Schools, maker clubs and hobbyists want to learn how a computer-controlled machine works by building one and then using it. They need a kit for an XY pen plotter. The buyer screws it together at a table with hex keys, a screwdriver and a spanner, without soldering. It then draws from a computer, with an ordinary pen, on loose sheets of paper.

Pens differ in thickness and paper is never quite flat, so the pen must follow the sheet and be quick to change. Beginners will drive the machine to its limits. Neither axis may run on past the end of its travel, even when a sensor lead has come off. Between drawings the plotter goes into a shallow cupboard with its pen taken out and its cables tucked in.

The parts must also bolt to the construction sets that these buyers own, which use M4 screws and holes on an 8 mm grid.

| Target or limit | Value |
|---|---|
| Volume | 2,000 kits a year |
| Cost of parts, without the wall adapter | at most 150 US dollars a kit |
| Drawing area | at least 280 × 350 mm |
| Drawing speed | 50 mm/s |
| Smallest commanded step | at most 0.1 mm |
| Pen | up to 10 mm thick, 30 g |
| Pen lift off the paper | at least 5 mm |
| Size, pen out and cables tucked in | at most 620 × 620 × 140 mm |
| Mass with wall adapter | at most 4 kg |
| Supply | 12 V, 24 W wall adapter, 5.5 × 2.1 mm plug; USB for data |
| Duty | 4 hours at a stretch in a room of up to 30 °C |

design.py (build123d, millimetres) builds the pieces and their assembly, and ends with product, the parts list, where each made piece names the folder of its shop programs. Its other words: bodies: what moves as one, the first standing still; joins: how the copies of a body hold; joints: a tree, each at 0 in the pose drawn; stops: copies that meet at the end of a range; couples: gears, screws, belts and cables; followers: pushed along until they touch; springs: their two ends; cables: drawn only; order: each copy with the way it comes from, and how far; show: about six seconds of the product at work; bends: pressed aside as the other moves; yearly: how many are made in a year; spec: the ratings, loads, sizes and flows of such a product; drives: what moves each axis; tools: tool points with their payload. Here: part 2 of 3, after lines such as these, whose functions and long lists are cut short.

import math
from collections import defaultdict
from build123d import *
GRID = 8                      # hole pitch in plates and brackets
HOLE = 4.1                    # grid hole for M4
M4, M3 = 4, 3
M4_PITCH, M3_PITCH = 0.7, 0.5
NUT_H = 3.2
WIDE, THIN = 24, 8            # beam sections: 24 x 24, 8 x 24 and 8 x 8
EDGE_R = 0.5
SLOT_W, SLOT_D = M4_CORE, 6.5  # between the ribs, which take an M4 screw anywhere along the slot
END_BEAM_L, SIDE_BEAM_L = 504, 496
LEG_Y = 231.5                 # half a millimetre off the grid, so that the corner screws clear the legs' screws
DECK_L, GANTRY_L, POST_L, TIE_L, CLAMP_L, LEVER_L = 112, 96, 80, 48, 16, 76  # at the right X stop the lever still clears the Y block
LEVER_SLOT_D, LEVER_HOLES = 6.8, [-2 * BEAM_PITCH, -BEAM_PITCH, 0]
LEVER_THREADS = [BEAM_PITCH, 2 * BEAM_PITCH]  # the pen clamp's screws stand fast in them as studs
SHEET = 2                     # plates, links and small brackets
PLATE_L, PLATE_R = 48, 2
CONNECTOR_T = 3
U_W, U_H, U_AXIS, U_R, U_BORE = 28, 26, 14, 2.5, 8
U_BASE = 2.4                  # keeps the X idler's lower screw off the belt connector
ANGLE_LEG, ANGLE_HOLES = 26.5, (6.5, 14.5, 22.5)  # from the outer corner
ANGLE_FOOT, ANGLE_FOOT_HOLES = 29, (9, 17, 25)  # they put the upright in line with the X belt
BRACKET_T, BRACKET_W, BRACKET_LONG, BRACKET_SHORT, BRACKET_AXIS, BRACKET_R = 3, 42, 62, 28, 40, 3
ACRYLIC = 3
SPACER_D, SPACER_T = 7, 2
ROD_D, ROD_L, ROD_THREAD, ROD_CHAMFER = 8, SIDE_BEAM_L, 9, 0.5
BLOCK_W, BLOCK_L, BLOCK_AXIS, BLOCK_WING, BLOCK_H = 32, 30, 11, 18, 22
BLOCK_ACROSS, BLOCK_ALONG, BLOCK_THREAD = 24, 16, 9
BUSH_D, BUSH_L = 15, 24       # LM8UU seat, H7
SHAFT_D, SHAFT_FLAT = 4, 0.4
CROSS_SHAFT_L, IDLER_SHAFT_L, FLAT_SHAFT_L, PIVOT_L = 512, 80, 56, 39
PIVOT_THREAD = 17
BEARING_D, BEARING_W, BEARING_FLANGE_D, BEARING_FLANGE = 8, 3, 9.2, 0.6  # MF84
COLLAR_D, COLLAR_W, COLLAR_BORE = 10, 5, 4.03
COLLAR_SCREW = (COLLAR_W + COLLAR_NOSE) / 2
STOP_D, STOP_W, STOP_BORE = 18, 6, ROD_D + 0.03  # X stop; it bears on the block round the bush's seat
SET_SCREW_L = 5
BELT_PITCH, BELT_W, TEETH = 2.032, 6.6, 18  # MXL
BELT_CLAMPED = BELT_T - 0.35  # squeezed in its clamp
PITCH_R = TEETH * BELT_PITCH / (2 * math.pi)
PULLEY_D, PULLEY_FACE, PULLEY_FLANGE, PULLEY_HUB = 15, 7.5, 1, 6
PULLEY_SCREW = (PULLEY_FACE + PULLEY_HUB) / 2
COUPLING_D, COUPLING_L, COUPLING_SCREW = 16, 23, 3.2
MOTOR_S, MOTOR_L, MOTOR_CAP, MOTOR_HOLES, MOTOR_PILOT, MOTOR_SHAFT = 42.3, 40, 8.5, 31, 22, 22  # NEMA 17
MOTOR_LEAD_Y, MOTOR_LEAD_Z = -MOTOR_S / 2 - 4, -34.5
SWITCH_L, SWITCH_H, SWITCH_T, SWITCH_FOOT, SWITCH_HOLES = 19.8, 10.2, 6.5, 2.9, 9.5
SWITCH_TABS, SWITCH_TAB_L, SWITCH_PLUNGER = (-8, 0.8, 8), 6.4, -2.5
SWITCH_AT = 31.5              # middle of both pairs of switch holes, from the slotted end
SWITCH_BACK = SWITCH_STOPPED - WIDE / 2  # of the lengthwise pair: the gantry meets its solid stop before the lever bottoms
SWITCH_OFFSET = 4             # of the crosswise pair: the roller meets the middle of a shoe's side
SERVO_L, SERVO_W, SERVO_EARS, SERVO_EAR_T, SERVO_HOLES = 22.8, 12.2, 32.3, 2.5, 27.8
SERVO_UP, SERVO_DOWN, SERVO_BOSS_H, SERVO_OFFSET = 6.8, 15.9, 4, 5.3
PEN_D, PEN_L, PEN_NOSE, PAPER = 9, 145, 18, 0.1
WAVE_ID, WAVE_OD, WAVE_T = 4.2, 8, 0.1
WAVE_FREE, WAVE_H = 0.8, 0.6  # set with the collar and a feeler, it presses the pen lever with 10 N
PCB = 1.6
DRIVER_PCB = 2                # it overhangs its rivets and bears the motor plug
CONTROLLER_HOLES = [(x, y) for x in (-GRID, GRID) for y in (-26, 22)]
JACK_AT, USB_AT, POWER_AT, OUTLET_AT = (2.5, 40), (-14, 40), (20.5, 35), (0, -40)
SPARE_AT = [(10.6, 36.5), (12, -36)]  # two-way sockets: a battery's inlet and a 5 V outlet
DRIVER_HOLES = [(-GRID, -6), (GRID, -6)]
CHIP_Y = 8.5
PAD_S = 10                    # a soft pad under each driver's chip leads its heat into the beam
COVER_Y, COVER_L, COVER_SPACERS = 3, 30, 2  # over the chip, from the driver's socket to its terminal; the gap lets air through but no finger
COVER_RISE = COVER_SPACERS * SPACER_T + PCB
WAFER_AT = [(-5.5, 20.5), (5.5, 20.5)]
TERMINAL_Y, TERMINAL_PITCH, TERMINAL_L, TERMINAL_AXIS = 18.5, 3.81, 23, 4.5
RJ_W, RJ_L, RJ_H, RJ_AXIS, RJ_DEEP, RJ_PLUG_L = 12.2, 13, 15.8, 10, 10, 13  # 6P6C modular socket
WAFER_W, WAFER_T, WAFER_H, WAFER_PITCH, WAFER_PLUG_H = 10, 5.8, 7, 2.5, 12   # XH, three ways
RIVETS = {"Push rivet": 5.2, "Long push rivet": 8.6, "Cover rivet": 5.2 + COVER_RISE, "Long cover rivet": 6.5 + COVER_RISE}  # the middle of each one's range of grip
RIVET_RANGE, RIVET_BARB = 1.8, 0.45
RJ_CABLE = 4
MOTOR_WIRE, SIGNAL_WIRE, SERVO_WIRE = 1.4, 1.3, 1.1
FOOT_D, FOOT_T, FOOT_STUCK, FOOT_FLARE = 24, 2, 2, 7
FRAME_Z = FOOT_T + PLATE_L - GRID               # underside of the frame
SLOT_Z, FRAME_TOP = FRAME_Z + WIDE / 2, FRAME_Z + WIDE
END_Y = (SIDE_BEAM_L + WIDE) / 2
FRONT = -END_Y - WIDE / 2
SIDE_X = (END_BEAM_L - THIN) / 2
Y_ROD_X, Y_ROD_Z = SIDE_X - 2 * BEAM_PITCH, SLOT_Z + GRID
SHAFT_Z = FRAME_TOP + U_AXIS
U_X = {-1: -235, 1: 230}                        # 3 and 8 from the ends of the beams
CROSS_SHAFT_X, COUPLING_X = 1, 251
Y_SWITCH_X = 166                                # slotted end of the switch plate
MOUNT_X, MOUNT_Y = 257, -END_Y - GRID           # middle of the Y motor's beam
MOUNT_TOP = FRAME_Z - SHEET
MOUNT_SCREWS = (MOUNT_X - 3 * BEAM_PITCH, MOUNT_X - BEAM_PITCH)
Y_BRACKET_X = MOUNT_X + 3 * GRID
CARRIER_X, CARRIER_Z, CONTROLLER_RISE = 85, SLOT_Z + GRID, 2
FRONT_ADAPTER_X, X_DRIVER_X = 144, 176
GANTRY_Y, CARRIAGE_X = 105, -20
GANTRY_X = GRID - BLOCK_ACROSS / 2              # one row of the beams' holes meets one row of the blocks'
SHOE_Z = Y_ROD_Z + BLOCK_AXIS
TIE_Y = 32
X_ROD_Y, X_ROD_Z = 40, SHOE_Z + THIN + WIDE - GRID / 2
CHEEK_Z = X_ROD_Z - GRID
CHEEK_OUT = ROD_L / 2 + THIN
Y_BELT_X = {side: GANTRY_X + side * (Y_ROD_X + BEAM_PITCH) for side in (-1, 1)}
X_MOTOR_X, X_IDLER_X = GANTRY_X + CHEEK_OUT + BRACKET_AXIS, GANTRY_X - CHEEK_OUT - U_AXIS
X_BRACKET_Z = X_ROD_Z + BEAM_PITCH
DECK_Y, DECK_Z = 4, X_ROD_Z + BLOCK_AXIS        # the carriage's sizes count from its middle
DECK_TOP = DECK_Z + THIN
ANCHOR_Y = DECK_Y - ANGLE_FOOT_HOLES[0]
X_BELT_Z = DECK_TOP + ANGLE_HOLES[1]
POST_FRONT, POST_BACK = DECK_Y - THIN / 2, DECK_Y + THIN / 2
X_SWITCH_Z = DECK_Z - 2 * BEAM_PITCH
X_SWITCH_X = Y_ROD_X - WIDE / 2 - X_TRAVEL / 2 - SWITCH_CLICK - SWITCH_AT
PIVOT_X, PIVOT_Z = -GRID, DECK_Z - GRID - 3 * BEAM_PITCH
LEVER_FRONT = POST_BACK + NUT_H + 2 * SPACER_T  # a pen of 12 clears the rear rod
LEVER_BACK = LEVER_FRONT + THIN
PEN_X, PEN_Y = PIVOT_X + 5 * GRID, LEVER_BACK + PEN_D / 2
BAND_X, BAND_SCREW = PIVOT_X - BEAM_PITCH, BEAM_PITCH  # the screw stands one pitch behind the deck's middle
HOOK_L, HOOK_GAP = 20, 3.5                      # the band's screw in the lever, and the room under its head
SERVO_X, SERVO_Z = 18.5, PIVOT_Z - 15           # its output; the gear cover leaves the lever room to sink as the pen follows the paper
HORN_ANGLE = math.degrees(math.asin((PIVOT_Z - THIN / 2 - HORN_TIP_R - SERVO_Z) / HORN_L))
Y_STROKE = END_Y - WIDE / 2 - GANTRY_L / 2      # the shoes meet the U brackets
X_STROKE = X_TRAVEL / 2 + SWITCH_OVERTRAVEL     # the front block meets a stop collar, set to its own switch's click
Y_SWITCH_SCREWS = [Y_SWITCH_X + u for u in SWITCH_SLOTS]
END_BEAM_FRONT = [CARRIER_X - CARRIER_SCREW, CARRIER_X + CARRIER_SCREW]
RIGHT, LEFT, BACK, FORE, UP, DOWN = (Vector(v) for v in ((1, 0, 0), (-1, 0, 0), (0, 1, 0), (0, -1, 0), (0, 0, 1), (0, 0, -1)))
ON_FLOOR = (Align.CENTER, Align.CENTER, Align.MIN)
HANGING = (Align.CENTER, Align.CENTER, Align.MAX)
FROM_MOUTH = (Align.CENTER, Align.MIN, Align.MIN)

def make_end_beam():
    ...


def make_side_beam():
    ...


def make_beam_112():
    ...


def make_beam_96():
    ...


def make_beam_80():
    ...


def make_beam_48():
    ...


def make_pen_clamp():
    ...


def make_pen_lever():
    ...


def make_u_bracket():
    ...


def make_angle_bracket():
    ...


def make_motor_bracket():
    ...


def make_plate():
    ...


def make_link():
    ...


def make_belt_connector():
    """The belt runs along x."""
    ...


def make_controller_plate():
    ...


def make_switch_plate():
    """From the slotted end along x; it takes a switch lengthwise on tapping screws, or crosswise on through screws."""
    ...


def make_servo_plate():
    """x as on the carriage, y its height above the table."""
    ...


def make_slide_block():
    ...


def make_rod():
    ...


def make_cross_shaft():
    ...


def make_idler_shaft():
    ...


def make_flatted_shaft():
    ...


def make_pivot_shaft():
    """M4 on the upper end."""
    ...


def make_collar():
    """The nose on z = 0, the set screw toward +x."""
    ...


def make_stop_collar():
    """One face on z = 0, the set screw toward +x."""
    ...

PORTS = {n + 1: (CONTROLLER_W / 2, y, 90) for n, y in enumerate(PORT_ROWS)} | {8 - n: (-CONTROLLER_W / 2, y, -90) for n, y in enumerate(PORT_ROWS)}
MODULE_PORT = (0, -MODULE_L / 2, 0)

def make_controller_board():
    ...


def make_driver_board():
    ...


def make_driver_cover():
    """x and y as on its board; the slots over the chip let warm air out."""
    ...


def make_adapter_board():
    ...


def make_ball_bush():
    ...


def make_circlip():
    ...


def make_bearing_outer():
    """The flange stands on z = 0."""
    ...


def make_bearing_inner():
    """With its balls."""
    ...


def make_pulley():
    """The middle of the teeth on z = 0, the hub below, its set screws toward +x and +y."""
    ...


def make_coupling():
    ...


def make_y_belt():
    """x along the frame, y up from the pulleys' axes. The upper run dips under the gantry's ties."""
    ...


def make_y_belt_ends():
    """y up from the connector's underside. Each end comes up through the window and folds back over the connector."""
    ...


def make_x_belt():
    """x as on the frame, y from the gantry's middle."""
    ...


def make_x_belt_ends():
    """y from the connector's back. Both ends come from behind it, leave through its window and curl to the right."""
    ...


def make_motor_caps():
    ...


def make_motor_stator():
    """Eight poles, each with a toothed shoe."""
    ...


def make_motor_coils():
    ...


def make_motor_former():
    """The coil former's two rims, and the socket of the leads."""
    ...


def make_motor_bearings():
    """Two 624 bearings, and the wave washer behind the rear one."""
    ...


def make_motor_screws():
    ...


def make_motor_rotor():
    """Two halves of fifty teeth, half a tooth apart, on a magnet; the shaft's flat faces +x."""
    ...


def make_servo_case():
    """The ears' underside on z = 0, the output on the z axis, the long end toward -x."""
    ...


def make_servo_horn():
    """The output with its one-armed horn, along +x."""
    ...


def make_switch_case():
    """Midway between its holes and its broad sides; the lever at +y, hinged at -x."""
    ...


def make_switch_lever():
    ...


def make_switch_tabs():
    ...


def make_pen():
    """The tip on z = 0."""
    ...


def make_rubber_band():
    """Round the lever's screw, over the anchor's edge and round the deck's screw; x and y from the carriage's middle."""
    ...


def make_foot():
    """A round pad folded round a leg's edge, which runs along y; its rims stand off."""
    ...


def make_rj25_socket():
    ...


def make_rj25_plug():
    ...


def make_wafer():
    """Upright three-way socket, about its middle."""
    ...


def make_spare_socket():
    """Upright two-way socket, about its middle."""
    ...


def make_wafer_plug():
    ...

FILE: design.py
def make_motor_terminal():
    """Pluggable four-way terminal: the header's back on y = 0, the wires enter from +y."""
    width = 4 * TERMINAL_PITCH + 1.2
    with BuildPart() as block:
        with BuildSketch(Plane.YZ):
            Polygon((0, 0), (TERMINAL_L, 0), (TERMINAL_L, 8), (TERMINAL_L - 1.5, 11), (TERMINAL_L - 7.5, 11), (TERMINAL_L - 9, 8.2), (9.6, 8.2), (9.6, 6.8), (9.2, 6.8), (9.2, 7.3), (0, 7.3), align=None)
        extrude(amount=width / 2, both=True)
        for face in (Plane((0, TERMINAL_L - 4.5, 11)), Plane((0, TERMINAL_L, TERMINAL_AXIS), RIGHT, BACK)):
            with Locations(face):
                with GridLocations(TERMINAL_PITCH, 0, 4, 1):
                    Hole(1.4, 2.5)
    return block.part


def make_outlet_terminal():
    """The controller's two spare motor outlets."""
    with BuildPart() as block:
        Box(4 * TERMINAL_PITCH + 1.2, 9.2, 8.5, align=FROM_MOUTH)
        with Locations((0, 0, 1.2)):
            with GridLocations(2 * TERMINAL_PITCH + 0.2, 0, 2, 1):
                Box(2 * TERMINAL_PITCH - 0.8, 7, 6, align=FROM_MOUTH, mode=Mode.SUBTRACT)
    return block.part


def make_dc_socket():
    with BuildPart() as socket:
        Box(9, 3.5, 11, align=FROM_MOUTH)
        Box(9, 14, 6.5, align=FROM_MOUTH)
        with Locations(Plane((0, 0, 6.5), RIGHT, FORE)):
            Cylinder(4.2, 14, align=HANGING)
            Hole(3.15, 10)
            with Locations((0, 0, -1.5)):
                Cylinder(1, 9, align=HANGING)
    return socket.part


def make_usb_socket():
    with BuildPart() as socket:
        with BuildSketch(Plane.XZ):
            Polygon((-2.8, 0), (2.8, 0), (3.8, 1.1), (3.8, 2.6), (-3.8, 2.6), (-3.8, 1.1), align=None)
        extrude(amount=-5.2)
        with Locations((0, 0, 0.5)):
            Box(5.6, 4, 1.7, align=FROM_MOUTH, mode=Mode.SUBTRACT)
    return socket.part


def make_power_switch():
    with BuildPart() as body:
        Box(12.7, 6.6, 6.4, align=FROM_MOUTH)
        with Locations((0, 0, 1.2)):
            Box(7.9, 1.5, 4, align=FROM_MOUTH, mode=Mode.SUBTRACT)
    return body.part


def make_power_knob():
    """Switched on."""
    with BuildPart() as knob:
        with Locations((-2, -6, 1.2)):
            Box(3.9, 7.5, 4, align=FROM_MOUTH)
    return knob.part


def make_cable_tie(bundle):
    """Round a bundle that runs along z."""
    with BuildPart() as tie:
        Cylinder(bundle / 2 + 1, 2.5)
        with Locations((bundle / 2 + 1.8, 0)):
            Box(3.6, 4.5, 4.7)
        Hole(bundle / 2)
    return tie.part


# ================================================================ bought: fasteners
def headed_screw(d, length, head, key=0):
    """head: its half section from the rim up to the axis."""
    with BuildPart() as screw:
        with BuildSketch(Plane.XZ):
            with BuildLine():
                rim, brim, crown, top = head
                Polyline((crown, top), (0, top), (0, -length), (0.39 * d, -length), (d / 2, 0.12 * d - length), (d / 2, 0), (rim, 0), (rim, brim))
                RadiusArc((rim, brim), (crown, top), -1.1 * rim)
            make_face()
        revolve(axis=Axis.Z)
        with BuildSketch(Plane.XY.offset(top)):
            if key:
                RegularPolygon(key / 2, 6, major_radius=False)
            else:
                Rectangle(d, 0.25 * d)
                Rectangle(0.25 * d, d)
        extrude(amount=-0.6 * top, mode=Mode.SUBTRACT)
    return screw.part


def make_button_screw(length):
    return headed_screw(M4, length, (3.8, 0.35, 1.6, 2.2), key=2.5)


def make_pan_screw(length):
    return headed_screw(2, length, (2, 0.7, 1.2, 1.6))


def make_tapping_screw():
    return headed_screw(2.2, 9.5, (2.1, 0.9, 1.4, 1.8))


def make_countersunk_screw():
    with BuildPart() as screw:
        Cone(M3 / 2, 3.36, 1.86, align=HANGING)
        Cylinder(M3 / 2, 8, align=HANGING)
        with BuildSketch():
            RegularPolygon(1, 6, major_radius=False)
        extrude(amount=-1.3, mode=Mode.SUBTRACT)
    return screw.part


def make_set_screw():
    with BuildPart() as screw:
        Cylinder(M3 / 2, SET_SCREW_L, align=HANGING)
        chamfer(screw.edges().group_by(Axis.Z)[0], 0.35)
        with BuildSketch():
            RegularPolygon(0.75, 6, major_radius=False)
        extrude(amount=-2, mode=Mode.SUBTRACT)
    return screw.part


def make_nut(d, across, height):
    with BuildPart() as nut:
        Cylinder(across * 0.58, height, align=ON_FLOOR)
        chamfer(nut.edges().filter_by(GeomType.CIRCLE), across * 0.07)
        with BuildSketch():
            RegularPolygon(across / 2, 6, major_radius=False)
        extrude(amount=height, mode=Mode.INTERSECT)
        Hole(d / 2)
    return nut.part


def make_spacer():
    with BuildPart() as spacer:
        Cylinder(SPACER_D / 2, SPACER_T, align=ON_FLOOR)
        Hole(HOLE / 2 + 0.05)
    return spacer.part


def make_wave_washer():
    """Three waves, at its working height; the lower crests on z = 0."""
    wave = (WAVE_H - WAVE_T) / 2
    turns = [math.radians(angle) for angle in range(0, 360, 10)]
    rims = [Edge.make_spline([(d / 2 * math.cos(a), d / 2 * math.sin(a), wave + wave * math.cos(3 * a)) for a in turns], periodic=True) for d in (WAVE_ID, WAVE_OD)]
    with BuildPart() as washer:
        extrude(Face.make_surface_from_curves(*rims), amount=WAVE_T, dir=UP)
    return washer.part


def make_thermal_pad():
    """Squeezed to the height of the board's spacers."""
    with BuildPart() as pad:
        Box(PAD_S, PAD_S, SPACER_T, align=HANGING)
    return pad.part


def make_push_rivet(grip):
    """Two legs that fill a grid hole, toward +y and -y. They flare over the whole range of grip, and so bear on the hole's far rim whatever the stack."""
    shank, nose, slit = HOLE / 2 + 0.02, 1.8, 1.4
    crest = grip + RIVET_RANGE / 2
    with BuildPart() as rivet:
        with Locations((0, 0, -crest)):
            Cone(HOLE / 2 + RIVET_BARB, shank, RIVET_RANGE, align=ON_FLOOR)
            Cone(shank - EDGE_R, HOLE / 2 + RIVET_BARB, nose, align=HANGING)
            Box(2.2, 2 * HOLE, 2 * crest, mode=Mode.INTERSECT)
        Cylinder(shank, crest - RIVET_RANGE, align=HANGING)
        Box(2 * HOLE, slit, crest + nose, align=HANGING, mode=Mode.SUBTRACT)
        Cylinder(3.2, 1.7, align=ON_FLOOR)
        fillet(rivet.edges().group_by(Axis.Z)[-1], 1)
    return rivet.part


# ================================================================ where each copy stands, and the order in which it goes in
places, bodies, joins = defaultdict(list), defaultdict(list, frame=[]), []
SIDES = (-1, 1)


def spot(at, z=UP, x=None):
    """A place whose z axis, and x axis if it matters, point the ways given."""
    return Plane(Vector(at), x or (BACK if abs(z.X) > 0.5 else RIGHT), z).location


def point(place, *at):
    return (place * Location(Vector(at))).position


def axis(place, way=UP):
    return point(place, *way) - place.position


def copy(piece, body, place):
    places[piece].append(place)
    bodies[body].append(name := f"{piece}-{len(places[piece])}")
    return name


def put(names, way, travel=40):
    return {"put": [names] if isinstance(names, str) else list(names), "from": [round(v, 6) for v in way], "travel": travel}


def group(name, steps, way, travel=60):
    return [{"group": name, "steps": steps}, put("@" + name, way, travel)]


def screws(length, body, heads, way):
    return [put([copy(f"Screw M4x{length}", body, spot(at, way)) for at in heads], way, length + 5)]


def bolts(length, body, heads, way, grip, corners=None):
    """Screws through a pack of that grip, each with its nut."""
    return screws(length, body, heads, way) + [put([copy("Nut M4", body, spot(Vector(at) - way * grip, -way, corners)) for at in heads], -way, length - grip + 2)]


def set_screws(body, place, height, seats):
    """Radial screws of a hub: seats are the way of each in the hub, and how far from the axis its tip stops."""
    return [put(copy("Set screw", body, place * spot(way * (tip + SET_SCREW_L) + UP * height, way)), axis(place, way), 8) for way, tip in seats]


def collar(body, place, flat=0, way=None):
    return [put(copy("Collar", body, place), way or axis(place), 30)] + set_screws(body, place, COLLAR_SCREW, [(RIGHT, SHAFT_D / 2 - flat)])


def pulley_screws(body, place, flat=0):
    return set_screws(body, place, -PULLEY_SCREW, [(RIGHT, SHAFT_D / 2 - flat), (BACK, SHAFT_D / 2)])


def slide_block(body, place, way):
    """A block with its bush, a slip fit between two rings, slid onto its rod."""
    block = copy("Slide block", body, place)
    along = axis(place, BACK)
    rings = [copy("Circlip", body, place * spot(end * BUSH_L / 2 + DOWN * BLOCK_AXIS, end)) for end in (FORE, BACK)]
    bush = copy("Ball bush", body, place * spot(DOWN * BLOCK_AXIS, BACK))
    joins.extend([ring, block, "snap"] for ring in rings)
    return group(block, [put(block, UP), put(rings[0], -along, 10), put(bush, along), put(rings[1], along, 10)], way, ROD_L)


def bearing_bracket(body, shaft_body, place):
    """A U bracket with its two bearings, flanges outside; and the place of a collar on each."""
    bracket = copy("U bracket", body, place)
    steps, seats = [put(bracket, axis(place))], []
    for side in (LEFT, RIGHT):
        seat = place * spot(side * U_W / 2 + UP * U_AXIS, side, FORE)
        rings = [copy("Bearing outer ring", body, seat), copy("Bearing inner ring", shaft_body, seat)]
        joins.append([rings[0], bracket, "press"])
        steps.append(put(rings, axis(seat), 8))
        seats.append(seat * Location((0, 0, BEARING_FLANGE)))
    return steps, seats


MOTOR_PARTS = ("Motor caps", "Motor stator", "Motor coils", "Motor former", "Motor bearings", "Motor screws")


def motor(body, rotor_body, bracket, leads, flat):
    """A stepper behind its bracket; leads and flat are the ways that these face."""
    out = axis(bracket, FORE)
    face = point(bracket, 0, BRACKET_T, BRACKET_AXIS)
    place = spot(face, out, out.cross(leads))
    parts = [copy(piece, body, place) for piece in MOTOR_PARTS] + [copy("Motor rotor", rotor_body, spot(face, out, flat))]
    heads = [copy("Screw M3x8", body, place * Location((i * MOTOR_HOLES / 2, j * MOTOR_HOLES / 2, BRACKET_T - 0.04))) for i in SIDES for j in SIDES]
    return [put(parts, -out, 30), put(heads, out, 12)], place, parts


switches, soldered, laminates = {}, {}, {}


def limit_switch(name, body, place, onto, screw):
    """A switch on its plate, which lies under it seen from onto; and the places of its screws' heads."""
    parts = [copy("Switch case", body, place), copy("Switch lever", name, place), copy("Switch tabs", body, place)]
    heads = [point(place, d * SWITCH_HOLES / 2, 0, 0) + onto * SWITCH_T / 2 for d in SIDES]
    switches[name] = (body, place, parts[1])
    return [put(parts, onto, 15), put([copy(screw, body, spot(at, onto)) for at in heads], onto, 15)], heads


def end_switch(name, side):
    """Built on its plate and slid onto an end beam, its lever toward the gantry. The front plate is turned over."""
    plate = spot((Y_SWITCH_X, side * END_Y, FRAME_TOP + ACRYLIC * (side < 0)), UP * side)
    steps = [put(copy("Switch plate", "frame", plate), UP)]
    steps += limit_switch(name, "frame", spot((Y_SWITCH_X + SWITCH_AT, side * (END_Y + SWITCH_BACK), FRAME_TOP + ACRYLIC + SWITCH_T / 2), DOWN * side), UP, "Tapping screw")[0]
    return group(name, steps, BACK * side) + screws(14, "frame", [(x, side * END_Y, FRAME_TOP + ACRYLIC) for x in Y_SWITCH_SCREWS], UP)


def on_board(place, x, y, turn=0):
    return place * Location((x, y, laminates[place]), (0, 0, turn))


def fitted_board(piece, body, place, sockets):
    """A board with its sockets soldered on; a driver gets its thermal pad."""
    bare = copy(piece, body, place)
    laminates[place] = DRIVER_PCB if piece == "Driver board" else PCB
    steps = [put(bare, axis(place))]
    for names, at in sockets:
        parts = [copy(name, body, on_board(place, *at)) for name in names.split(" + ")]
        joins.append([parts[0], bare, "solder"])
        soldered[place, at] = (parts[0], body)
        steps.append(put(parts, axis(place), 20))
    if piece == "Driver board":
        joins.append([pad := copy("Thermal pad", body, place * Location((0, CHIP_Y))), bare, "glue"])
        steps.append(put(pad, -axis(place), 10))
    return steps


def spacers(body, place, holes, count):
    """Slipped from behind over the rivets or screws that stand in a board."""
    return [put([copy("Spacer", body, place * Location((x, y, -SPACER_T * k))) for x, y in holes], -axis(place), 15) for k in range(1, count + 1)]


def riveted(piece, body, place, sockets, holes, into, rivet="Push rivet", count=1, turn=0):
    """The rivets go into the board first and keep its spacers behind their barbs; all is then snapped on as one."""
    steps, rise = fitted_board(piece, body, place, sockets), 0
    if piece == "Driver board":  # the same rivets hold a cover over its hot chip
        rise = COVER_RISE
        for k in range(COVER_SPACERS):
            steps.append(put([copy("Spacer", body, on_board(place, x, y) * Location((0, 0, k * SPACER_T))) for x, y in holes], axis(place), 15))
        steps.append(put(copy("Driver cover", body, on_board(place, 0, 0) * Location((0, 0, rise - PCB))), axis(place), 15))
    rivets = [copy(rivet, body, on_board(place, x, y, turn) * Location((0, 0, rise))) for x, y in holes]
    joins.extend([name, into, "snap"] for name in rivets)  # the pin that locks the legs is not drawn
    return group(steps[0]["put"][0], steps + [put(rivets, axis(place), 15)] + spacers(body, place, holes, count), axis(place), 30)


def gantry(x, y, z):
    return Vector(x, GANTRY_Y + y, z)


def carriage(x, y, z):
    return gantry(CARRIAGE_X + x, y, z)


order = []

# Frame, with two blocks on each rod
rear_beam = copy("End beam", "frame", spot((0, END_Y, SLOT_Z)))
corner_screws = [(s * SIDE_X, SLOT_Z + d * GRID) for s in SIDES for d in SIDES] + [(s * Y_ROD_X, Y_ROD_Z) for s in SIDES]
order += [put(rear_beam, UP)]
for s in SIDES:
    order += [put(copy("Side beam", "frame", spot((s * SIDE_X, 0, SLOT_Z), RIGHT * s, BACK)), FORE)]
    order += screws(30, "frame", [(s * SIDE_X, -FRONT, SLOT_Z + d * GRID) for d in SIDES], BACK)
    order += [put(copy("Rod", "frame", spot((s * Y_ROD_X, 0, Y_ROD_Z), BACK)), FORE)] + screws(30, "frame", [(s * Y_ROD_X, -FRONT, Y_ROD_Z)], BACK)
for s in SIDES:
    for d in (1, -1):
        order += slide_block("gantry", spot(gantry(s * Y_ROD_X, d * TIE_Y, SHOE_Z)), FORE)
front_beam = copy("End beam", "frame", spot((0, -END_Y, SLOT_Z)))
order += [put(front_beam, FORE)] + screws(30, "frame", [(x, FRONT, z) for x, z in corner_screws], FORE)
for s in SIDES:
    for d in SIDES:
        outside = s * END_BEAM_L / 2
        leg = copy("Plate", "frame", spot((outside, d * LEG_Y, FOOT_T + PLATE_L / 2), RIGHT * s, BACK))
        foot = copy("Foot", "frame", spot((outside + s * SHEET / 2, d * LEG_Y, 0)))
        joins.append([foot, leg, "glue"])
        order += [put(leg, RIGHT * s)] + bolts(14, "frame", [(outside + s * SHEET, d * LEG_Y + e * GRID, SLOT_Z - GRID) for e in SIDES], RIGHT * s, SHEET + THIN, UP) + [put(foot, DOWN)]

# Gantry: a shoe on each pair of blocks, two ties across it, and an upright cheek on their ends
shoes, ties = {}, {}
for s in SIDES:
    shoes[s] = copy("Beam 96", "gantry", spot(gantry(GANTRY_X + s * Y_ROD_X, 0, SHOE_Z + THIN / 2), UP, BACK))
    ties[s] = [copy("Beam 48", "gantry", spot(gantry(GANTRY_X + s * (ROD_L - TIE_L) / 2, d * TIE_Y, SHOE_Z + 1.5 * THIN))) for d in SIDES]
    order += [put(shoes[s], UP), put(ties[s], UP)]
    order += screws(22, "gantry", [gantry(s * Y_ROD_X - BLOCK_ACROSS / 2, d * TIE_Y + e * GRID, SHOE_Z + 2 * THIN) for d in SIDES for e in SIDES], UP)
for s in SIDES:
    outside = GANTRY_X + s * CHEEK_OUT
    order += [put(copy("Beam 96", "gantry", spot(gantry(outside - s * THIN / 2, 0, CHEEK_Z), RIGHT * s, BACK)), RIGHT * s)]
    order += screws(14, "gantry", [gantry(outside, d * TIE_Y + e * GRID, CHEEK_Z - GRID) for d in SIDES for e in SIDES], RIGHT * s)
    for d in SIDES:
        if s < 0:  # each rod, with its block, is screwed to the left cheek before the right one closes the gantry
            rod = copy("Rod", "gantry", spot(gantry(GANTRY_X, d * X_ROD_Y, X_ROD_Z), RIGHT))
            steps = slide_block("carriage", spot(carriage(0, d * X_ROD_Y, DECK_Z), UP, BACK), RIGHT)
            if d < 0:  # the front rod has a stop on each side of its block; the pen passes too close to the rear one
                x_block = steps[0]["group"]
                x_stop_places = {e: spot(gantry(GANTRY_X + e * (X_STROKE + BLOCK_L / 2), -X_ROD_Y, X_ROD_Z), RIGHT * e, UP) for e in SIDES}
                x_stops = {e: copy("Stop collar", "gantry", x_stop_places[e]) for e in SIDES}
                steps = [put(x_stops[-1], RIGHT, ROD_L), *steps, put(x_stops[1], RIGHT, ROD_L)]
            order += group(rod, [put(rod, UP)] + steps, UP)
        order += screws(14, "gantry", [gantry(outside, d * X_ROD_Y, X_ROD_Z)], RIGHT * s)

# X idler
steps, seats = bearing_bracket("gantry", "x idler", spot(gantry(GANTRY_X - CHEEK_OUT, 0, CHEEK_Z), LEFT, UP))
order += group("X idler bracket", steps, LEFT)
order += bolts(14, "gantry", [gantry(GANTRY_X - CHEEK_OUT - U_BASE, d * GRID, CHEEK_Z + d * GRID) for d in SIDES], LEFT, U_BASE + THIN)
x_idler_place = spot(gantry(X_IDLER_X, 0, X_BELT_Z), UP, LEFT)
idler_top = X_BELT_Z + PULLEY_FACE / 2 + PULLEY_FLANGE + 1
order += [put(copy("Idler shaft", "x idler", spot(gantry(X_IDLER_X, 0, idler_top - IDLER_SHAFT_L / 2))), UP, IDLER_SHAFT_L)]
order += collar("x idler", seats[0]) + collar("x idler", seats[1])
x_idler = copy("Pulley", "x idler", x_idler_place)
order += [put(x_idler, UP)] + pulley_screws("x idler", x_idler_place)

# Corner brackets, shafts, pulleys and Y switches
y_brackets, y_pulleys, y_seats, y_hubs = {}, {}, {}, {}
Y_SHAFTS = {(-1, -1): "y shaft", (1, -1): "y shaft", (-1, 1): "left idler", (1, 1): "right idler"}
for (s, d), body in Y_SHAFTS.items():
    steps, y_seats[s, d] = bearing_bracket("frame", body, spot((U_X[s], d * END_Y, FRAME_TOP)))
    y_brackets[s, d] = steps[0]["put"][0]
    order += steps[:1] + screws(14, "frame", [(U_X[s] + e * GRID, d * END_Y, FRAME_TOP + U_BASE) for e in SIDES], UP) + steps[1:]
    y_hubs[s, d] = spot((Y_BELT_X[s], d * END_Y, SHAFT_Z), LEFT, FORE)
    y_pulleys[s, d] = copy("Pulley", body, y_hubs[s, d])
for s in SIDES:  # one hand holds the pulley between the legs, the other pushes its shaft through
    body = Y_SHAFTS[s, 1]
    order += [put(y_pulleys[s, 1], UP), put(copy("Flatted shaft", body, spot((U_X[s], END_Y, SHAFT_Z), RIGHT, FORE)), RIGHT * s, FLAT_SHAFT_L)]
    order += pulley_screws(body, y_hubs[s, 1], SHAFT_FLAT) + collar(body, y_seats[s, 1][0], SHAFT_FLAT) + collar(body, y_seats[s, 1][1], SHAFT_FLAT)
order += end_switch("front switch", -1) + end_switch("rear switch", 1)
# One hand feeds the cross shaft in from the left; the other threads pulley, collar, collar and pulley over its tip as it comes to them
cross_shaft = copy("Cross shaft", "y shaft", spot((CROSS_SHAFT_X, -END_Y, SHAFT_Z), RIGHT))
inner_collars = [collar("y shaft", y_seats[s, -1][s < 0]) for s in SIDES]
order += [put(cross_shaft, LEFT, CROSS_SHAFT_L)]
order += [{"put": [name], "along": cross_shaft} for name in (y_pulleys[-1, -1], *(steps[0]["put"][0] for steps in inner_collars), y_pulleys[1, -1])]
order += [steps[1] for steps in inner_collars] + collar("y shaft", y_seats[-1, -1][0]) + collar("y shaft", y_seats[1, -1][1])
order += pulley_screws("y shaft", y_hubs[-1, -1]) + pulley_screws("y shaft", y_hubs[1, -1])

# Y belts, each end under a link
y_belts, y_ends, y_links, y_connectors = {}, {}, {}, {}
for s in SIDES:
    top = SHOE_Z + THIN + CONNECTOR_T + BELT_CLAMPED
    y_connectors[s] = copy("Belt connector", "gantry", spot(gantry(Y_BELT_X[s], 0, SHOE_Z + THIN), UP, BACK))
    y_belts[s] = copy("Y belt", "frame", spot((Y_BELT_X[s], 0, SHAFT_Z), RIGHT, BACK))
    y_ends[s] = copy("Y belt ends", "gantry", spot(gantry(Y_BELT_X[s], 0, SHOE_Z + THIN), RIGHT, BACK))
    y_links[s] = [copy("Link", "gantry", spot(gantry(Y_BELT_X[s], d * GRID, top), UP, BACK)) for d in SIDES]
    order += [put(y_connectors[s], UP), {"put": [y_belts[s], y_ends[s]], "in_place": "threaded"}, put(y_links[s], UP)]
    heads, nuts = bolts(20, "gantry", [gantry(Y_BELT_X[s] - s * GRID, d * GRID, top + SHEET) for d in SIDES], UP, top + SHEET - SHOE_Z, BACK)
    order += [put(nuts["put"], RIGHT * s, 12), heads]  # the rod leaves these nuts no way from below
    order += bolts(14, "gantry", [gantry(Y_BELT_X[s] + s * GRID, d * GRID, top + SHEET) for d in SIDES], UP, SHEET + BELT_CLAMPED + CONNECTOR_T, BACK)

# X motor
x_bracket = spot(gantry(GANTRY_X + CHEEK_OUT, 0, X_BRACKET_Z), RIGHT, FORE)
order += [put(copy("Motor bracket", "gantry", x_bracket), RIGHT)]
order += bolts(16, "gantry", [gantry(GANTRY_X + CHEEK_OUT + BRACKET_T, d * GRID, X_ROD_Z) for d in SIDES], RIGHT, BRACKET_T + THIN)
steps, x_motor, x_motor_parts = motor("gantry", "x rotor", x_bracket, RIGHT, RIGHT)
x_pulley_place = spot(gantry(X_MOTOR_X, 0, X_BELT_Z), UP, RIGHT)
x_pulley = copy("Pulley", "x rotor", x_pulley_place)
order += steps + [put(x_pulley, UP)] + pulley_screws("x rotor", x_pulley_place, SHAFT_FLAT)

# Y motor, built on its beam and screwed under the front beam
coupling_place = spot((COUPLING_X, -END_Y, SHAFT_Z), RIGHT, UP)
order += [put(copy("Coupling", "y shaft", coupling_place), RIGHT)]
mount_beam = copy("Beam 112", "frame", spot((MOUNT_X, MOUNT_Y, MOUNT_TOP - THIN / 2)))
y_bracket = spot((Y_BRACKET_X, -END_Y, MOUNT_TOP), UP, FORE)
steps = [put(mount_beam, UP), put(copy("Plate", "frame", spot((MOUNT_SCREWS[0] + 2.5 * GRID, MOUNT_Y, MOUNT_TOP), UP, BACK)), UP)]
steps += [put(copy("Motor bracket", "frame", y_bracket), UP)]
steps += bolts(16, "frame", [(Y_BRACKET_X + k * GRID, MOUNT_Y + d * GRID, MOUNT_TOP + BRACKET_T) for k in (1, 3) for d in SIDES], UP, BRACKET_T + THIN)
motor_steps, y_motor, y_motor_parts = motor("frame", "y shaft", y_bracket, DOWN, UP)
order += group("Y motor mount", steps + motor_steps, RIGHT, 80)
order += screws(20, "frame", [(x, -END_Y, MOUNT_TOP - THIN) for x in MOUNT_SCREWS], DOWN)
order += bolts(14, "frame", [(x, MOUNT_Y - GRID, FRAME_Z) for x in MOUNT_SCREWS], UP, SHEET + THIN)
order += set_screws("y shaft", coupling_place, COUPLING_SCREW, [(RIGHT, SHAFT_D / 2), (BACK, SHAFT_D / 2)])
order += set_screws("y shaft", coupling_place, COUPLING_L - COUPLING_SCREW, [(RIGHT, SHAFT_D / 2 - SHAFT_FLAT), (BACK, SHAFT_D / 2)])

# Deck and belt anchor
deck = copy("Beam 112", "carriage", spot(carriage(0, DECK_Y, DECK_Z + THIN / 2), UP, BACK))
order += [put(deck, UP)] + screws(14, "carriage", [carriage(s * GRID, d * X_ROD_Y + BLOCK_ACROSS / 2, DECK_TOP) for s in SIDES for d in SIDES], UP)
anchor = copy("Angle bracket", "carriage", spot(carriage(0, ANCHOR_Y, DECK_TOP)))
order += [put(anchor, UP)]

# Pen head, built on its post, lowered between the rods, slid under the deck and screwed to it
steps = [put(copy("Beam 80", "carriage", spot(carriage(0, DECK_Y, DECK_Z - POST_L / 2), BACK, UP)), UP)]
servo_plate = copy("Servo plate", "carriage", spot(carriage(0, POST_BACK + ACRYLIC, 0), FORE))
servo_place = spot(carriage(SERVO_X, POST_BACK - SERVO_EAR_T, SERVO_Z), BACK, DOWN)
servo = [copy("Servo case", "carriage", servo_place), copy("Servo horn", "servo horn", servo_place * Rot(0, 0, -90 - HORN_ANGLE))]
ears = [carriage(SERVO_X, POST_BACK - SERVO_EAR_T, SERVO_Z + SERVO_OFFSET + d * SERVO_HOLES / 2) for d in SIDES]
steps += group("servo", [put(servo[0], FORE), put(servo_plate, BACK), put(servo[1], BACK),
                         put([copy("Screw M2x8", "carriage", spot(at, FORE)) for at in ears], FORE, 25),
                         put([copy("Nut M2", "carriage", spot(at + BACK * (SERVO_EAR_T + ACRYLIC), BACK)) for at in ears], BACK, 8)], BACK)
for s, name in ((-1, "left switch"), (1, "right switch")):
    steps += [put(copy("Switch plate", "carriage", spot(carriage(s * X_SWITCH_X, POST_FRONT - ACRYLIC * (s < 0), X_SWITCH_Z), FORE * s, RIGHT * s)), FORE)]
    heads = [carriage(s * GRID, POST_FRONT - ACRYLIC, X_SWITCH_Z + d * GRID) for d in SIDES]
    steps += bolts(22, "carriage", heads, FORE, 2 * ACRYLIC + THIN) if s == 1 else bolts(16, "carriage", heads, FORE, ACRYLIC + THIN)
    switch, heads = limit_switch(name, "carriage", spot(carriage(s * (X_SWITCH_X + SWITCH_AT), POST_FRONT - ACRYLIC - SWITCH_T / 2, X_SWITCH_Z + SWITCH_OFFSET), FORE * s, DOWN), FORE, "Screw M2x12")
    steps += switch + [put([copy("Nut M2", "carriage", spot(at + BACK * (SWITCH_T + ACRYLIC), BACK)) for at in heads], BACK, 8)]
pivot_front = POST_FRONT - NUT_H - 2 * M4_PITCH
steps += group("pivot", [put(copy("Pivot shaft", "carriage", spot(carriage(PIVOT_X, pivot_front + PIVOT_L / 2, PIVOT_Z), FORE)), BACK),  # the rear nut is run on from the threaded end first
                         put(copy("Nut M4", "carriage", spot(carriage(PIVOT_X, POST_BACK, PIVOT_Z), BACK)), FORE, PIVOT_THREAD)], BACK, PIVOT_THREAD)

steps += [put(copy("Nut M4", "carriage", spot(carriage(PIVOT_X, POST_FRONT, PIVOT_Z), FORE)), FORE, 8)]
steps += [put(copy("Spacer", "carriage", spot(carriage(PIVOT_X, LEVER_FRONT - k * SPACER_T, PIVOT_Z), BACK)), BACK, 30) for k in (2, 1)]
lever = copy("Pen lever", "pen lever", spot(carriage(BAND_X - LEVER_HOLES[0], LEVER_FRONT + THIN / 2, PIVOT_Z)))
studs = [carriage(BAND_X - LEVER_HOLES[0] + x, LEVER_FRONT, PIVOT_Z) for x in LEVER_THREADS]
hook = [put(copy("Nut M4", "pen lever", spot(carriage(BAND_X, LEVER_BACK, PIVOT_Z), BACK)), BACK)]
hook += bolts(HOOK_L, "pen lever", [carriage(BAND_X, LEVER_BACK + NUT_H + HOOK_GAP, PIVOT_Z)], BACK, HOOK_GAP + NUT_H + THIN)
steps += group("pen lever", [put(lever, UP), *hook] + screws(30, "pen lever", studs, FORE), BACK)
steps += [put(copy("Spacer", "carriage", spot(carriage(PIVOT_X, LEVER_BACK, PIVOT_Z), BACK)), BACK, 15),
          put(copy("Wave washer", "carriage", spot(carriage(PIVOT_X, LEVER_BACK + SPACER_T, PIVOT_Z), BACK)), BACK, 15)]
steps += collar("carriage", spot(carriage(PIVOT_X, LEVER_BACK + SPACER_T + WAVE_H + COLLAR_W, PIVOT_Z), FORE, DOWN), way=BACK)  # its flat back on the washer
order += [{"group": "pen head", "steps": steps}, {"put": ["@pen head"], "path": [[70, 0, 0], [0, -14, 0], [0, 0, 120]]}]
order += screws(16, "carriage", [carriage(s * GRID, DECK_Y, DECK_TOP + SHEET) for s in SIDES], UP)
for s in SIDES:  # with the switch just clicked, five sheets of paper go between the block and its stop
    order += set_screws("gantry", x_stop_places[s], STOP_W / 2, [(RIGHT, ROD_D / 2)])

# X belt and rubber band
x_belt = copy("X belt", "gantry", spot(gantry(0, 0, X_BELT_Z)))
x_connector = copy("Belt connector", "carriage", spot(carriage(0, ANCHOR_Y - BELT_CLAMPED, X_BELT_Z), FORE))
x_ends = copy("X belt ends", "carriage", spot(carriage(0, ANCHOR_Y - BELT_CLAMPED, X_BELT_Z)))
order += [put(x_connector, UP), {"put": [x_belt, x_ends], "in_place": "threaded"}]
order += bolts(14, "carriage", [carriage(x, ANCHOR_Y - BELT_CLAMPED - CONNECTOR_T, X_BELT_Z + z) for x, z in ((-GRID, GRID), (GRID, GRID), (0, -GRID))], FORE, CONNECTOR_T + BELT_CLAMPED + SHEET, UP)
order += [put(copy("Nut M4", "carriage", spot(carriage(0, DECK_Y + BAND_SCREW, DECK_TOP + SHEET))), UP)]  # locks the band's screw
order += screws(16, "carriage", [carriage(0, DECK_Y + BAND_SCREW, DECK_Z + 16)], UP)  # through the slot's floor
band = copy("Rubber band", "carriage", spot(carriage(0, 0, 0)))
order += [{"put": [band], "in_place": "threaded"}]  # stretched over the two screw heads

# The pen is stood on the paper and clamped from behind, by the two nuts alone
pen = copy("Pen", "pen lever", spot(carriage(PEN_X, PEN_Y, PAPER)))
clamp_front = PEN_Y + math.sqrt(PEN_D ** 2 - SLOT_W ** 2) / 2  # the pen lies in the clamp's slot
pen_clamp = copy("Pen clamp", "pen lever", spot(carriage(PEN_X, clamp_front + THIN / 2, PIVOT_Z), FORE, UP))
order += [put(pen_clamp, BACK), put(pen, UP, PEN_L),
          put([copy("Nut M4", "pen lever", spot(at + BACK * (clamp_front + THIN - LEVER_FRONT), BACK)) for at in studs], BACK, 8)]

# Boards
WAFERS = [(x, y, 0) for x, y in WAFER_AT]
ADAPTER_SOCKETS = [("RJ25 socket", MODULE_PORT)] + [("Wafer", at) for at in WAFERS]
DRIVER_SOCKETS = [("RJ25 socket", MODULE_PORT), ("Motor terminal", (0, TERMINAL_Y, 0))]
CONTROLLER_SOCKETS = [("RJ25 socket", PORTS[n]) for n in sorted(PORTS)] + [
    ("DC socket", (*JACK_AT, 180)), ("USB socket", (*USB_AT, 180)), ("Power switch + Power knob", (*POWER_AT, 180)), ("Outlet terminal", (*OUTLET_AT, 0)),
    *[("Spare socket", (*at, 0)) for at in SPARE_AT]]

deck_front = DECK_Y - DECK_L / 2
shelf_top = DECK_Z + THIN / 2 + ANGLE_HOLES[2]
shelf = copy("Angle bracket", "carriage", spot(carriage(0, deck_front, shelf_top), DOWN, RIGHT))
switch_adapter = spot(carriage(0, deck_front - SHEET - 2 * SPACER_T, DECK_Z + THIN / 2 + GRID), FORE, UP)
lower_holes = [(-GRID, d * GRID) for d in SIDES]
steps = fitted_board("Adapter board", "carriage", switch_adapter, ADAPTER_SOCKETS)
steps += screws(14, "carriage", [point(switch_adapter, x, y, PCB) for x, y in lower_holes], FORE)
order += group("shelf", steps + spacers("carriage", switch_adapter, lower_holes, 2) + [put(shelf, BACK)], FORE)
servo_adapter = spot(carriage(0, deck_front - ANGLE_FOOT_HOLES[1], shelf_top + SPACER_T), UP, BACK)
order += riveted("Adapter board", "carriage", servo_adapter, ADAPTER_SOCKETS, [(d * GRID, 0) for d in SIDES], shelf)
front_adapter = spot((FRONT_ADAPTER_X, FRONT - SPACER_T, SLOT_Z), FORE)
order += riveted("Adapter board", "frame", front_adapter, ADAPTER_SOCKETS, [(GRID, d * GRID) for d in SIDES], front_beam)
x_driver = spot((X_DRIVER_X, FRONT - SPACER_T, SLOT_Z - GRID - DRIVER_HOLES[0][1]), FORE)
order += riveted("Driver board", "frame", x_driver, DRIVER_SOCKETS, DRIVER_HOLES, front_beam, "Cover rivet")
y_driver = spot((MOUNT_X + GRID, MOUNT_Y - GRID - DRIVER_HOLES[0][1], MOUNT_TOP + SPACER_T))
steps = riveted("Driver board", "frame", y_driver, DRIVER_SOCKETS, DRIVER_HOLES, mount_beam, "Long cover rivet", turn=90)  # the barbs open in the beam's screw port
order += [steps[0], {"put": steps[1]["put"], "path": [[0, 0, 6], [0, -70, 0]]}]
carrier = copy("Controller plate", "frame", spot((CARRIER_X, FRONT, CARRIER_Z), FORE))
controller = spot((CARRIER_X, FRONT - ACRYLIC - 2 * SPACER_T, CARRIER_Z + CONTROLLER_RISE), FORE)
order += [put(carrier, FORE)] + screws(14, "frame", [(x, FRONT - ACRYLIC, SLOT_Z) for x in END_BEAM_FRONT], FORE)
order += riveted("Controller board", "frame", controller, CONTROLLER_SOCKETS, CONTROLLER_HOLES, carrier, "Long push rivet", 2)


# ================================================================ plugs and cables
def plug(piece, board_place, at):
    """Pushes a plug into its socket, and gives where the cable leaves it."""
    socket, body = soldered[board_place, at]
    place = on_board(board_place, *at)
    name, way = copy(piece, body, place), axis(place, FORE if piece == "RJ25 plug" else UP)
    joins.append([name, socket, "snap" if piece == "RJ25 plug" else "press"])  # a wafer plug holds by its contacts and a detent
    order.append(put(name, way, RJ_DEEP + 1))
    if piece == "RJ25 plug":
        return [(body, point(place, 0, RJ_DEEP - RJ_PLUG_L, RJ_AXIS), way)]
    return [(body, point(place, k * WAFER_PITCH, 0, WAFER_PLUG_H), way) for k in (-1, 1, 0)]


def port(number):
    return plug("RJ25 plug", controller, PORTS[number])


def module(board_place):
    return plug("RJ25 plug", board_place, MODULE_PORT)


def motor_leads(body, place):
    return [(body, point(place, 2 * k - 3, MOTOR_LEAD_Y, MOTOR_LEAD_Z), axis(place, FORE)) for k in range(4)]


def terminal(board_place):
    return [("frame", point(board_place, (k - 1.5) * TERMINAL_PITCH, TERMINAL_Y + TERMINAL_L, DRIVER_PCB + TERMINAL_AXIS), axis(board_place, BACK)) for k in range(4)]


def switch_tabs(name):
    """The common and the normally closed tab."""
    body, place, _ = switches[name]
    return [(body, point(place, x, -SWITCH_FOOT - SWITCH_TAB_L, 0), axis(place, FORE)) for x in SWITCH_TABS[::2]]


def loom(d, colours, starts, way, ends):
    """Wires side by side from their own terminals along one way of (body, point, heading or None)."""
    wires = []
    for k, (colour, start, end) in enumerate(zip(colours, starts, ends)):
        line = [start[1], *(at for _, at, _ in way), end[1]]
        through = [[start[0], list(start[1]), list(start[2])]]
        for (body, _, heading), before, here, after in zip(way, line, line[1:], line[2:]):
            heading = heading or ((after - here).normalized() + (here - before).normalized()).normalized()
            aside = heading.cross(Vector(0.2, 0.1, 1)).normalized() * d * (k - (len(colours) - 1) / 2)
            through.append([body, list(here + aside), list(heading)])
        wires.append({"d": d, "finish": f"{colour} plastic", "through": through + [[end[0], list(end[1]), list(-end[2])]]})
    return wires


def on_frame(*points):
    return [("frame", Vector(at), None) for at in points]


def on_gantry(*points):
    return [("gantry", gantry(*at), None) for at in points]


def on_carriage(*points):
    return [("carriage", carriage(*at), None) for at in points]


def cable_tie(piece, at, way):
    place = spot(at, Vector(way).normalized(), Vector(way).cross(UP))
    order.append({"put": [copy(piece, "frame", place)], "in_place": "tied"})
    return place


def tied(place, x=0, y=0, sense=1):
    return [("frame", point(place, x, y, z * sense), axis(place) * sense) for z in (-4, 4)]


BLACK, MOTOR_COLOURS, SWITCH_COLOURS, SERVO_COLOURS = ["black"], ("black", "#1d7d62", "#c02a3c", "#27529c"), ("black", "white"), ("#4a2c20", "#e07820", "#b02820")
loop_ties = [cable_tie("Cable tie", (-5, -121, 24), (4, 8, -3)), cable_tie("Cable tie", (57, -56, 8), (1, 1, 0))]
bundle_tie = cable_tie("Cable tie", (188, -334, 28), (1, 0, 0))
wire_ties = [cable_tie("Wire tie", (304, 51, 4), (-1, -1, 0)), cable_tie("Wire tie", (277, -22, 4), (1, 0, 0))]
loop = {s: tied(loop_ties[0], s * RJ_CABLE / 2) + tied(loop_ties[1], s * RJ_CABLE / 2) for s in SIDES}
servo_lead = [("carriage", point(servo_place, SERVO_L / 2 - SERVO_OFFSET, k * SERVO_WIRE, 4 - SERVO_DOWN), DOWN) for k in (-1, 1, 0)]

cables = [
    *loom(RJ_CABLE, BLACK, port(1), on_frame((138, -298, 72), (149, -320, 42), (156, -338, 12), (168, -342, 3), (176, -322, 3), (176, -298, 4)), module(x_driver)),
    *loom(RJ_CABLE, BLACK, port(2), on_frame((134, -301, 58), (138, -326, 26), (154, -340, 22)) + tied(bundle_tie, 0, -RJ_CABLE / 2)
          + on_frame((228, -328, 29), (258, -320, 44)), module(y_driver)),
    *loom(RJ_CABLE, BLACK, port(3), on_frame((140, -301, 48), (172, -302, 46), (190, -302, 34), (180, -302, 12), (158, -294, 4)), module(front_adapter)),
    *loom(RJ_CABLE, BLACK, port(6), on_frame((26, -288, 58), (0, -274, 70), (-12, -246, 70), (-18, -185, 50)) + loop[-1]
          + on_carriage((98, -105, 54), (86, -85, 88), (58, -72, 114)), module(switch_adapter)),
    *loom(RJ_CABLE, BLACK, port(7), on_frame((28, -285, 69), (4, -270, 72), (-7, -244, 70), (-13, -185, 50)) + loop[1]
          + on_carriage((103, -107, 58), (92, -87, 98), (62, -72, 136)), module(servo_adapter)),
    *loom(MOTOR_WIRE, MOTOR_COLOURS, motor_leads("gantry", x_motor), on_gantry((330, -2, 64), (331, -10, 24)) + tied(wire_ties[0])
          + on_frame((262, 33, 3), (224, 24, 3), (232, -10, 3)) + tied(wire_ties[1])
          + on_frame((340, -24, 3), (371, -70, 3), (345, -112, 3), (285, -148, 3), (232, -215, 3), (222, -275, 4), (204, -312, 20), (190, -310, 56), (186, -298, 92), (180, -285, 103)), terminal(x_driver)),
    *loom(MOTOR_WIRE, MOTOR_COLOURS, motor_leads("frame", y_motor),
          on_frame((316, -272, 48), (298, -288, 44), (270, -298, 36), (240, -309, 28), (205, -326, 14), (178, -350, 8), (170, -338, 3), (200, -305, 8), (232, -280, 12), (270, -255, 12), (286, -215, 32), (272, -208, 48)), terminal(y_driver)),
    *loom(SIGNAL_WIRE, SWITCH_COLOURS, switch_tabs("front switch"), on_frame((197, -282, 68), (208, -300, 48), (234, -322, 40), (222, -334, 32)) + tied(bundle_tie, 0, 2.6, -1)
          + on_frame((172, -328, 34), (182, -316, 52), (160, -302, 68)), plug("Wafer plug", front_adapter, WAFERS[1])),
    *loom(SIGNAL_WIRE, SWITCH_COLOURS, switch_tabs("rear switch"),
          on_frame((204, 280, 70), (246, 279, 60), (260, 250, 54), (256, 120, 52), (256, -100, 52), (260, -215, 60), (260, -262, 65), (248, -284, 62), (218, -292, 58), (208, -326, 34))
          + tied(bundle_tie, 0, 1, -1) + on_frame((150, -346, 22), (138, -336, 26), (174, -322, 40), (158, -306, 62)), plug("Wafer plug", front_adapter, WAFERS[0])),
    *loom(SIGNAL_WIRE, SWITCH_COLOURS, switch_tabs("right switch"), on_carriage((16, -14, 86), (-4, -34, 82), (-20, -60, 90), (-34, -65, 112), (-30, -78, 120)), plug("Wafer plug", switch_adapter, WAFERS[0])),
    *loom(SIGNAL_WIRE, SWITCH_COLOURS, switch_tabs("left switch"), on_carriage((-17, -14, 87), (-24, -36, 82), (-32, -64, 98), (-48, -72, 128), (-36, -80, 136)), plug("Wafer plug", switch_adapter, WAFERS[1])),
    *loom(SERVO_WIRE, SERVO_COLOURS, servo_lead, on_carriage((12, -8, 27), (-6, -9, 28), (-16, -12, 46), (-28, -40, 76), (-44, -62, 114), (-42, -64, 154), (-29, -64, 163)), plug("Wafer plug", servo_adapter, WAFERS[1])),
]

if __name__ == "__main__":
    def each(piece, shape):
        return [place * shape for place in places[piece]]

    assembly = Compound(children=[
        *each("End beam", make_end_beam()),  # End beam
        *each("Side beam", make_side_beam()),  # Side beam
        *each("Beam 112", make_beam_112()),  # Beam 112
        *each("Beam 96", make_beam_96()),  # Beam 96
        *each("Beam 80", make_beam_80()),  # Beam 80
        *each("Beam 48", make_beam_48()),  # Beam 48
        *each("Pen clamp", make_pen_clamp()),  # Pen clamp
        *each("Pen lever", make_pen_lever()),  # Pen lever
        *each("U bracket", make_u_bracket()),  # U bracket
        *each("Angle bracket", make_angle_bracket()),  # Angle bracket
        *each("Motor bracket", make_motor_bracket()),  # Motor bracket
        *each("Plate", make_plate()),  # Plate
        *each("Link", make_link()),  # Link
        *each("Belt connector", make_belt_connector()),  # Belt connector
        *each("Controller plate", make_controller_plate()),  # Controller plate
        *each("Switch plate", make_switch_plate()),  # Switch plate
        *each("Servo plate", make_servo_plate()),  # Servo plate
        *each("Slide block", make_slide_block()),  # Slide block
        *each("Rod", make_rod()),  # Rod
        *each("Cross shaft", make_cross_shaft()),  # Cross shaft
        *each("Idler shaft", make_idler_shaft()),  # Idler shaft
        *each("Flatted shaft", make_flatted_shaft()),  # Flatted shaft
        *each("Pivot shaft", make_pivot_shaft()),  # Pivot shaft
        *each("Collar", make_collar()),  # Collar
        *each("Stop collar", make_stop_collar()),  # Stop collar
        *each("Controller board", make_controller_board()),  # Controller board
        *each("Driver board", make_driver_board()),  # Driver board
        *each("Driver cover", make_driver_cover()),  # Driver cover
        *each("Adapter board", make_adapter_board()),  # Adapter board
        *each("Bearing outer ring", make_bearing_outer()),  # Bearing outer ring
        *each("Bearing inner ring", make_bearing_inner()),  # Bearing inner ring
        *each("Ball bush", make_ball_bush()),  # Ball bush
        *each("Circlip", make_circlip()),  # Circlip
        *each("Pulley", make_pulley()),  # Pulley
        *each("Coupling", make_coupling()),  # Coupling
        *each("Y belt", make_y_belt()),  # Y belt
        *each("Y belt ends", make_y_belt_ends()),  # Y belt ends
        *each("X belt", make_x_belt()),  # X belt
        *each("X belt ends", make_x_belt_ends()),  # X belt ends
        *each("Motor caps", make_motor_caps()),  # Motor caps
        *each("Motor stator", make_motor_stator()),  # Motor stator
        *each("Motor coils", make_motor_coils()),  # Motor coils
        *each("Motor former", make_motor_former()),  # Motor former
        *each("Motor bearings", make_motor_bearings()),  # Motor bearings
        *each("Motor screws", make_motor_screws()),  # Motor screws
        *each("Motor rotor", make_motor_rotor()),  # Motor rotor
        *each("Servo case", make_servo_case()),  # Servo case
        *each("Servo horn", make_servo_horn()),  # Servo horn
        *each("Switch case", make_switch_case()),  # Switch case
        *each("Switch lever", make_switch_lever()),  # Switch lever
        *each("Switch tabs", make_switch_tabs()),  # Switch tabs
        *each("Pen", make_pen()),  # Pen
        *each("Rubber band", make_rubber_band()),  # Rubber band
        *each("Foot", make_foot()),  # Foot
        *each("RJ25 socket", make_rj25_socket()),  # RJ25 socket
        *each("RJ25 plug", make_rj25_plug()),  # RJ25 plug
        *each("Wafer", make_wafer()),  # Wafer
        *each("Spare socket", make_spare_socket()),  # Spare socket
        *each("Wafer plug", make_wafer_plug()),  # Wafer plug
        *each("Motor terminal", make_motor_terminal()),  # Motor terminal
        *each("Outlet terminal", make_outlet_terminal()),  # Outlet terminal
        *each("DC socket", make_dc_socket()),  # DC socket
        *each("USB socket", make_usb_socket()),  # USB socket
        *each("Power switch", make_power_switch()),  # Power switch
        *each("Power knob", make_power_knob()),  # Power knob
        *each("Cable tie", make_cable_tie(2 * RJ_CABLE)),  # Cable tie
        *each("Wire tie", make_cable_tie(4 * MOTOR_WIRE)),  # Wire tie
        *each("Set screw", make_set_screw()),  # Set screw
        *each("Tapping screw", make_tapping_screw()),  # Tapping screw
        *each("Spacer", make_spacer()),  # Spacer
        *each("Wave washer", make_wave_washer()),  # Wave washer
        *each("Thermal pad", make_thermal_pad()),  # Thermal pad
        *each("Screw M4x14", make_button_screw(14)),  # Screw M4x14
        *each("Screw M4x16", make_button_screw(16)),  # Screw M4x16
        *each("Screw M4x20", make_button_screw(20)),  # Screw M4x20
        *each("Screw M4x22", make_button_screw(22)),  # Screw M4x22
        *each("Screw M4x30", make_button_screw(30)),  # Screw M4x30
        *each("Screw M3x8", make_countersunk_screw()),  # Screw M3x8
        *each("Screw M2x8", make_pan_screw(8)),  # Screw M2x8
        *each("Screw M2x12", make_pan_screw(12)),  # Screw M2x12
        *each("Nut M4", make_nut(M4, 7, NUT_H)),  # Nut M4
        *each("Nut M2", make_nut(2, 4, 1.6)),  # Nut M2
        *each("Push rivet", make_push_rivet(RIVETS["Push rivet"])),  # Push rivet
        *each("Cover rivet", make_push_rivet(RIVETS["Cover rivet"])),  # Cover rivet
        *each("Long cover rivet", make_push_rivet(RIVETS["Long cover rivet"])),  # Long cover rivet
        *each("Long push rivet", make_push_rivet(RIVETS["Long push rivet"])),  # Long push rivet
    ])

BLUE = "#1fa3d8 anodised aluminium"
STEPPER = "NEMA stepper motor 17, 42 x 40, D shaft 4, 0.4 N m, 1.7 A"
SERVO = "hobby servo micro 9 g, plastic gears, 0.15 N m, 5 V"
MICROSWITCH = "roller-lever microswitch 19.8 x 10.2 x 6.5, 5 A, solder tabs"
BEARING = "flanged ball bearing MF84ZZ, 4 x 8 x 3"
SLIDE_SWITCH = "slide switch SPDT, 12.7 x 6.6, right angle, 30 V 3 A"
TIMING_BELT = "timing belt MXL, 2.032 pitch, 6.6 wide, open, cut from 1.3 m"
DEGREES_A_MM = 360 / (TEETH * BELT_PITCH)
MOTOR_TORQUE, MOTOR_AMPS, DRIVER_AMPS = 400, 1.7, 1.2
HOLDING = MOTOR_TORQUE * DRIVER_AMPS / MOTOR_AMPS / PITCH_R  # newtons at the belt
SWITCH_SWING = 12.5


def made(folder, material, finish, **more):
    return {"folder": folder, "material": material, "finish": finish, **more}


def bought(name, material, finish, grams, **more):
    return {"bought": name, "material": material, "finish": finish, "grams": grams, **more}


def tapped(d, pitch, start, end):
    return {"male": False, "d": d, "pitch": pitch, "from": list(start), "to": list(end)}


def hub_threads(radius, heights):
    return [tapped(M3, M3_PITCH, way * radius + UP * z, way * SHAFT_D / 2 + UP * z) for z in heights for way in (RIGHT, BACK)]


def hinge(name, on, at, way, **more):
    return {"name": name, "type": "hinge", "on": on, "moves": name, "at": list(at), "axis": list(way), **more}


SWITCH_MEETS = {"front switch": shoes[1], "rear switch": shoes[1], "left switch": shoes[-1], "right switch": shoes[1]}
y_range = [-Y_STROKE - GANTRY_Y, Y_STROKE - GANTRY_Y]
x_range = [GANTRY_X - X_STROKE - CARRIAGE_X, GANTRY_X + X_STROKE - CARRIAGE_X]

product = {
    "name": "XY pen plotter kit",
    "yearly": 2000,
    "pieces": {
        **{name: made(name.lower().replace(" ", "_"), "aluminium 6063-T6", BLUE) for name in (
            "End beam", "Side beam", "Beam 112", "Beam 96", "Beam 80", "Beam 48", "Pen clamp", "Pen lever", "U bracket", "Angle bracket", "Motor bracket")},
        "Plate": made("plate", "aluminium 5052-H32", BLUE),
        "Link": made("link", "aluminium 5052-H32", BLUE),
        "Belt connector": made("belt_connector", "aluminium 5052-H32", BLUE),
        "Controller plate": made("controller_plate", "acrylic", "clear"),
        "Switch plate": made("switch_plate", "acrylic", "#6b5540 plastic"),
        "Servo plate": made("servo_plate", "acrylic", "#6b5540 plastic"),
        "Slide block": made("slide_block", "aluminium 6063-T6", "anodised aluminium"),
        "Rod": made("rod", "hardened shaft steel", "chrome"),
        "Cross shaft": made("cross_shaft", "stainless steel 303", "stainless steel"),
        "Idler shaft": made("idler_shaft", "stainless steel 420", "stainless steel"),
        "Flatted shaft": made("flatted_shaft", "stainless steel 303", "stainless steel"),
        "Pivot shaft": made("pivot_shaft", "stainless steel 303", "stainless steel",
                            threads=[{"male": True, "d": M4, "pitch": M4_PITCH, "from": [0, 0, PIVOT_L / 2], "to": [0, 0, PIVOT_L / 2 - PIVOT_THREAD]}]),
        "Collar": made("collar", "free-cutting steel 11SMnPb30", "nickel"),
        "Stop collar": made("stop_collar", "free-cutting steel 11SMnPb30", "nickel"),
        "Controller board": made("controller_board", "FR4", "black plastic"),
        "Driver board": made("driver_board", "FR4", "black plastic"),
        "Driver cover": made("driver_cover", "FR4", "black plastic"),
        "Adapter board": made("adapter_board", "FR4", "black plastic"),
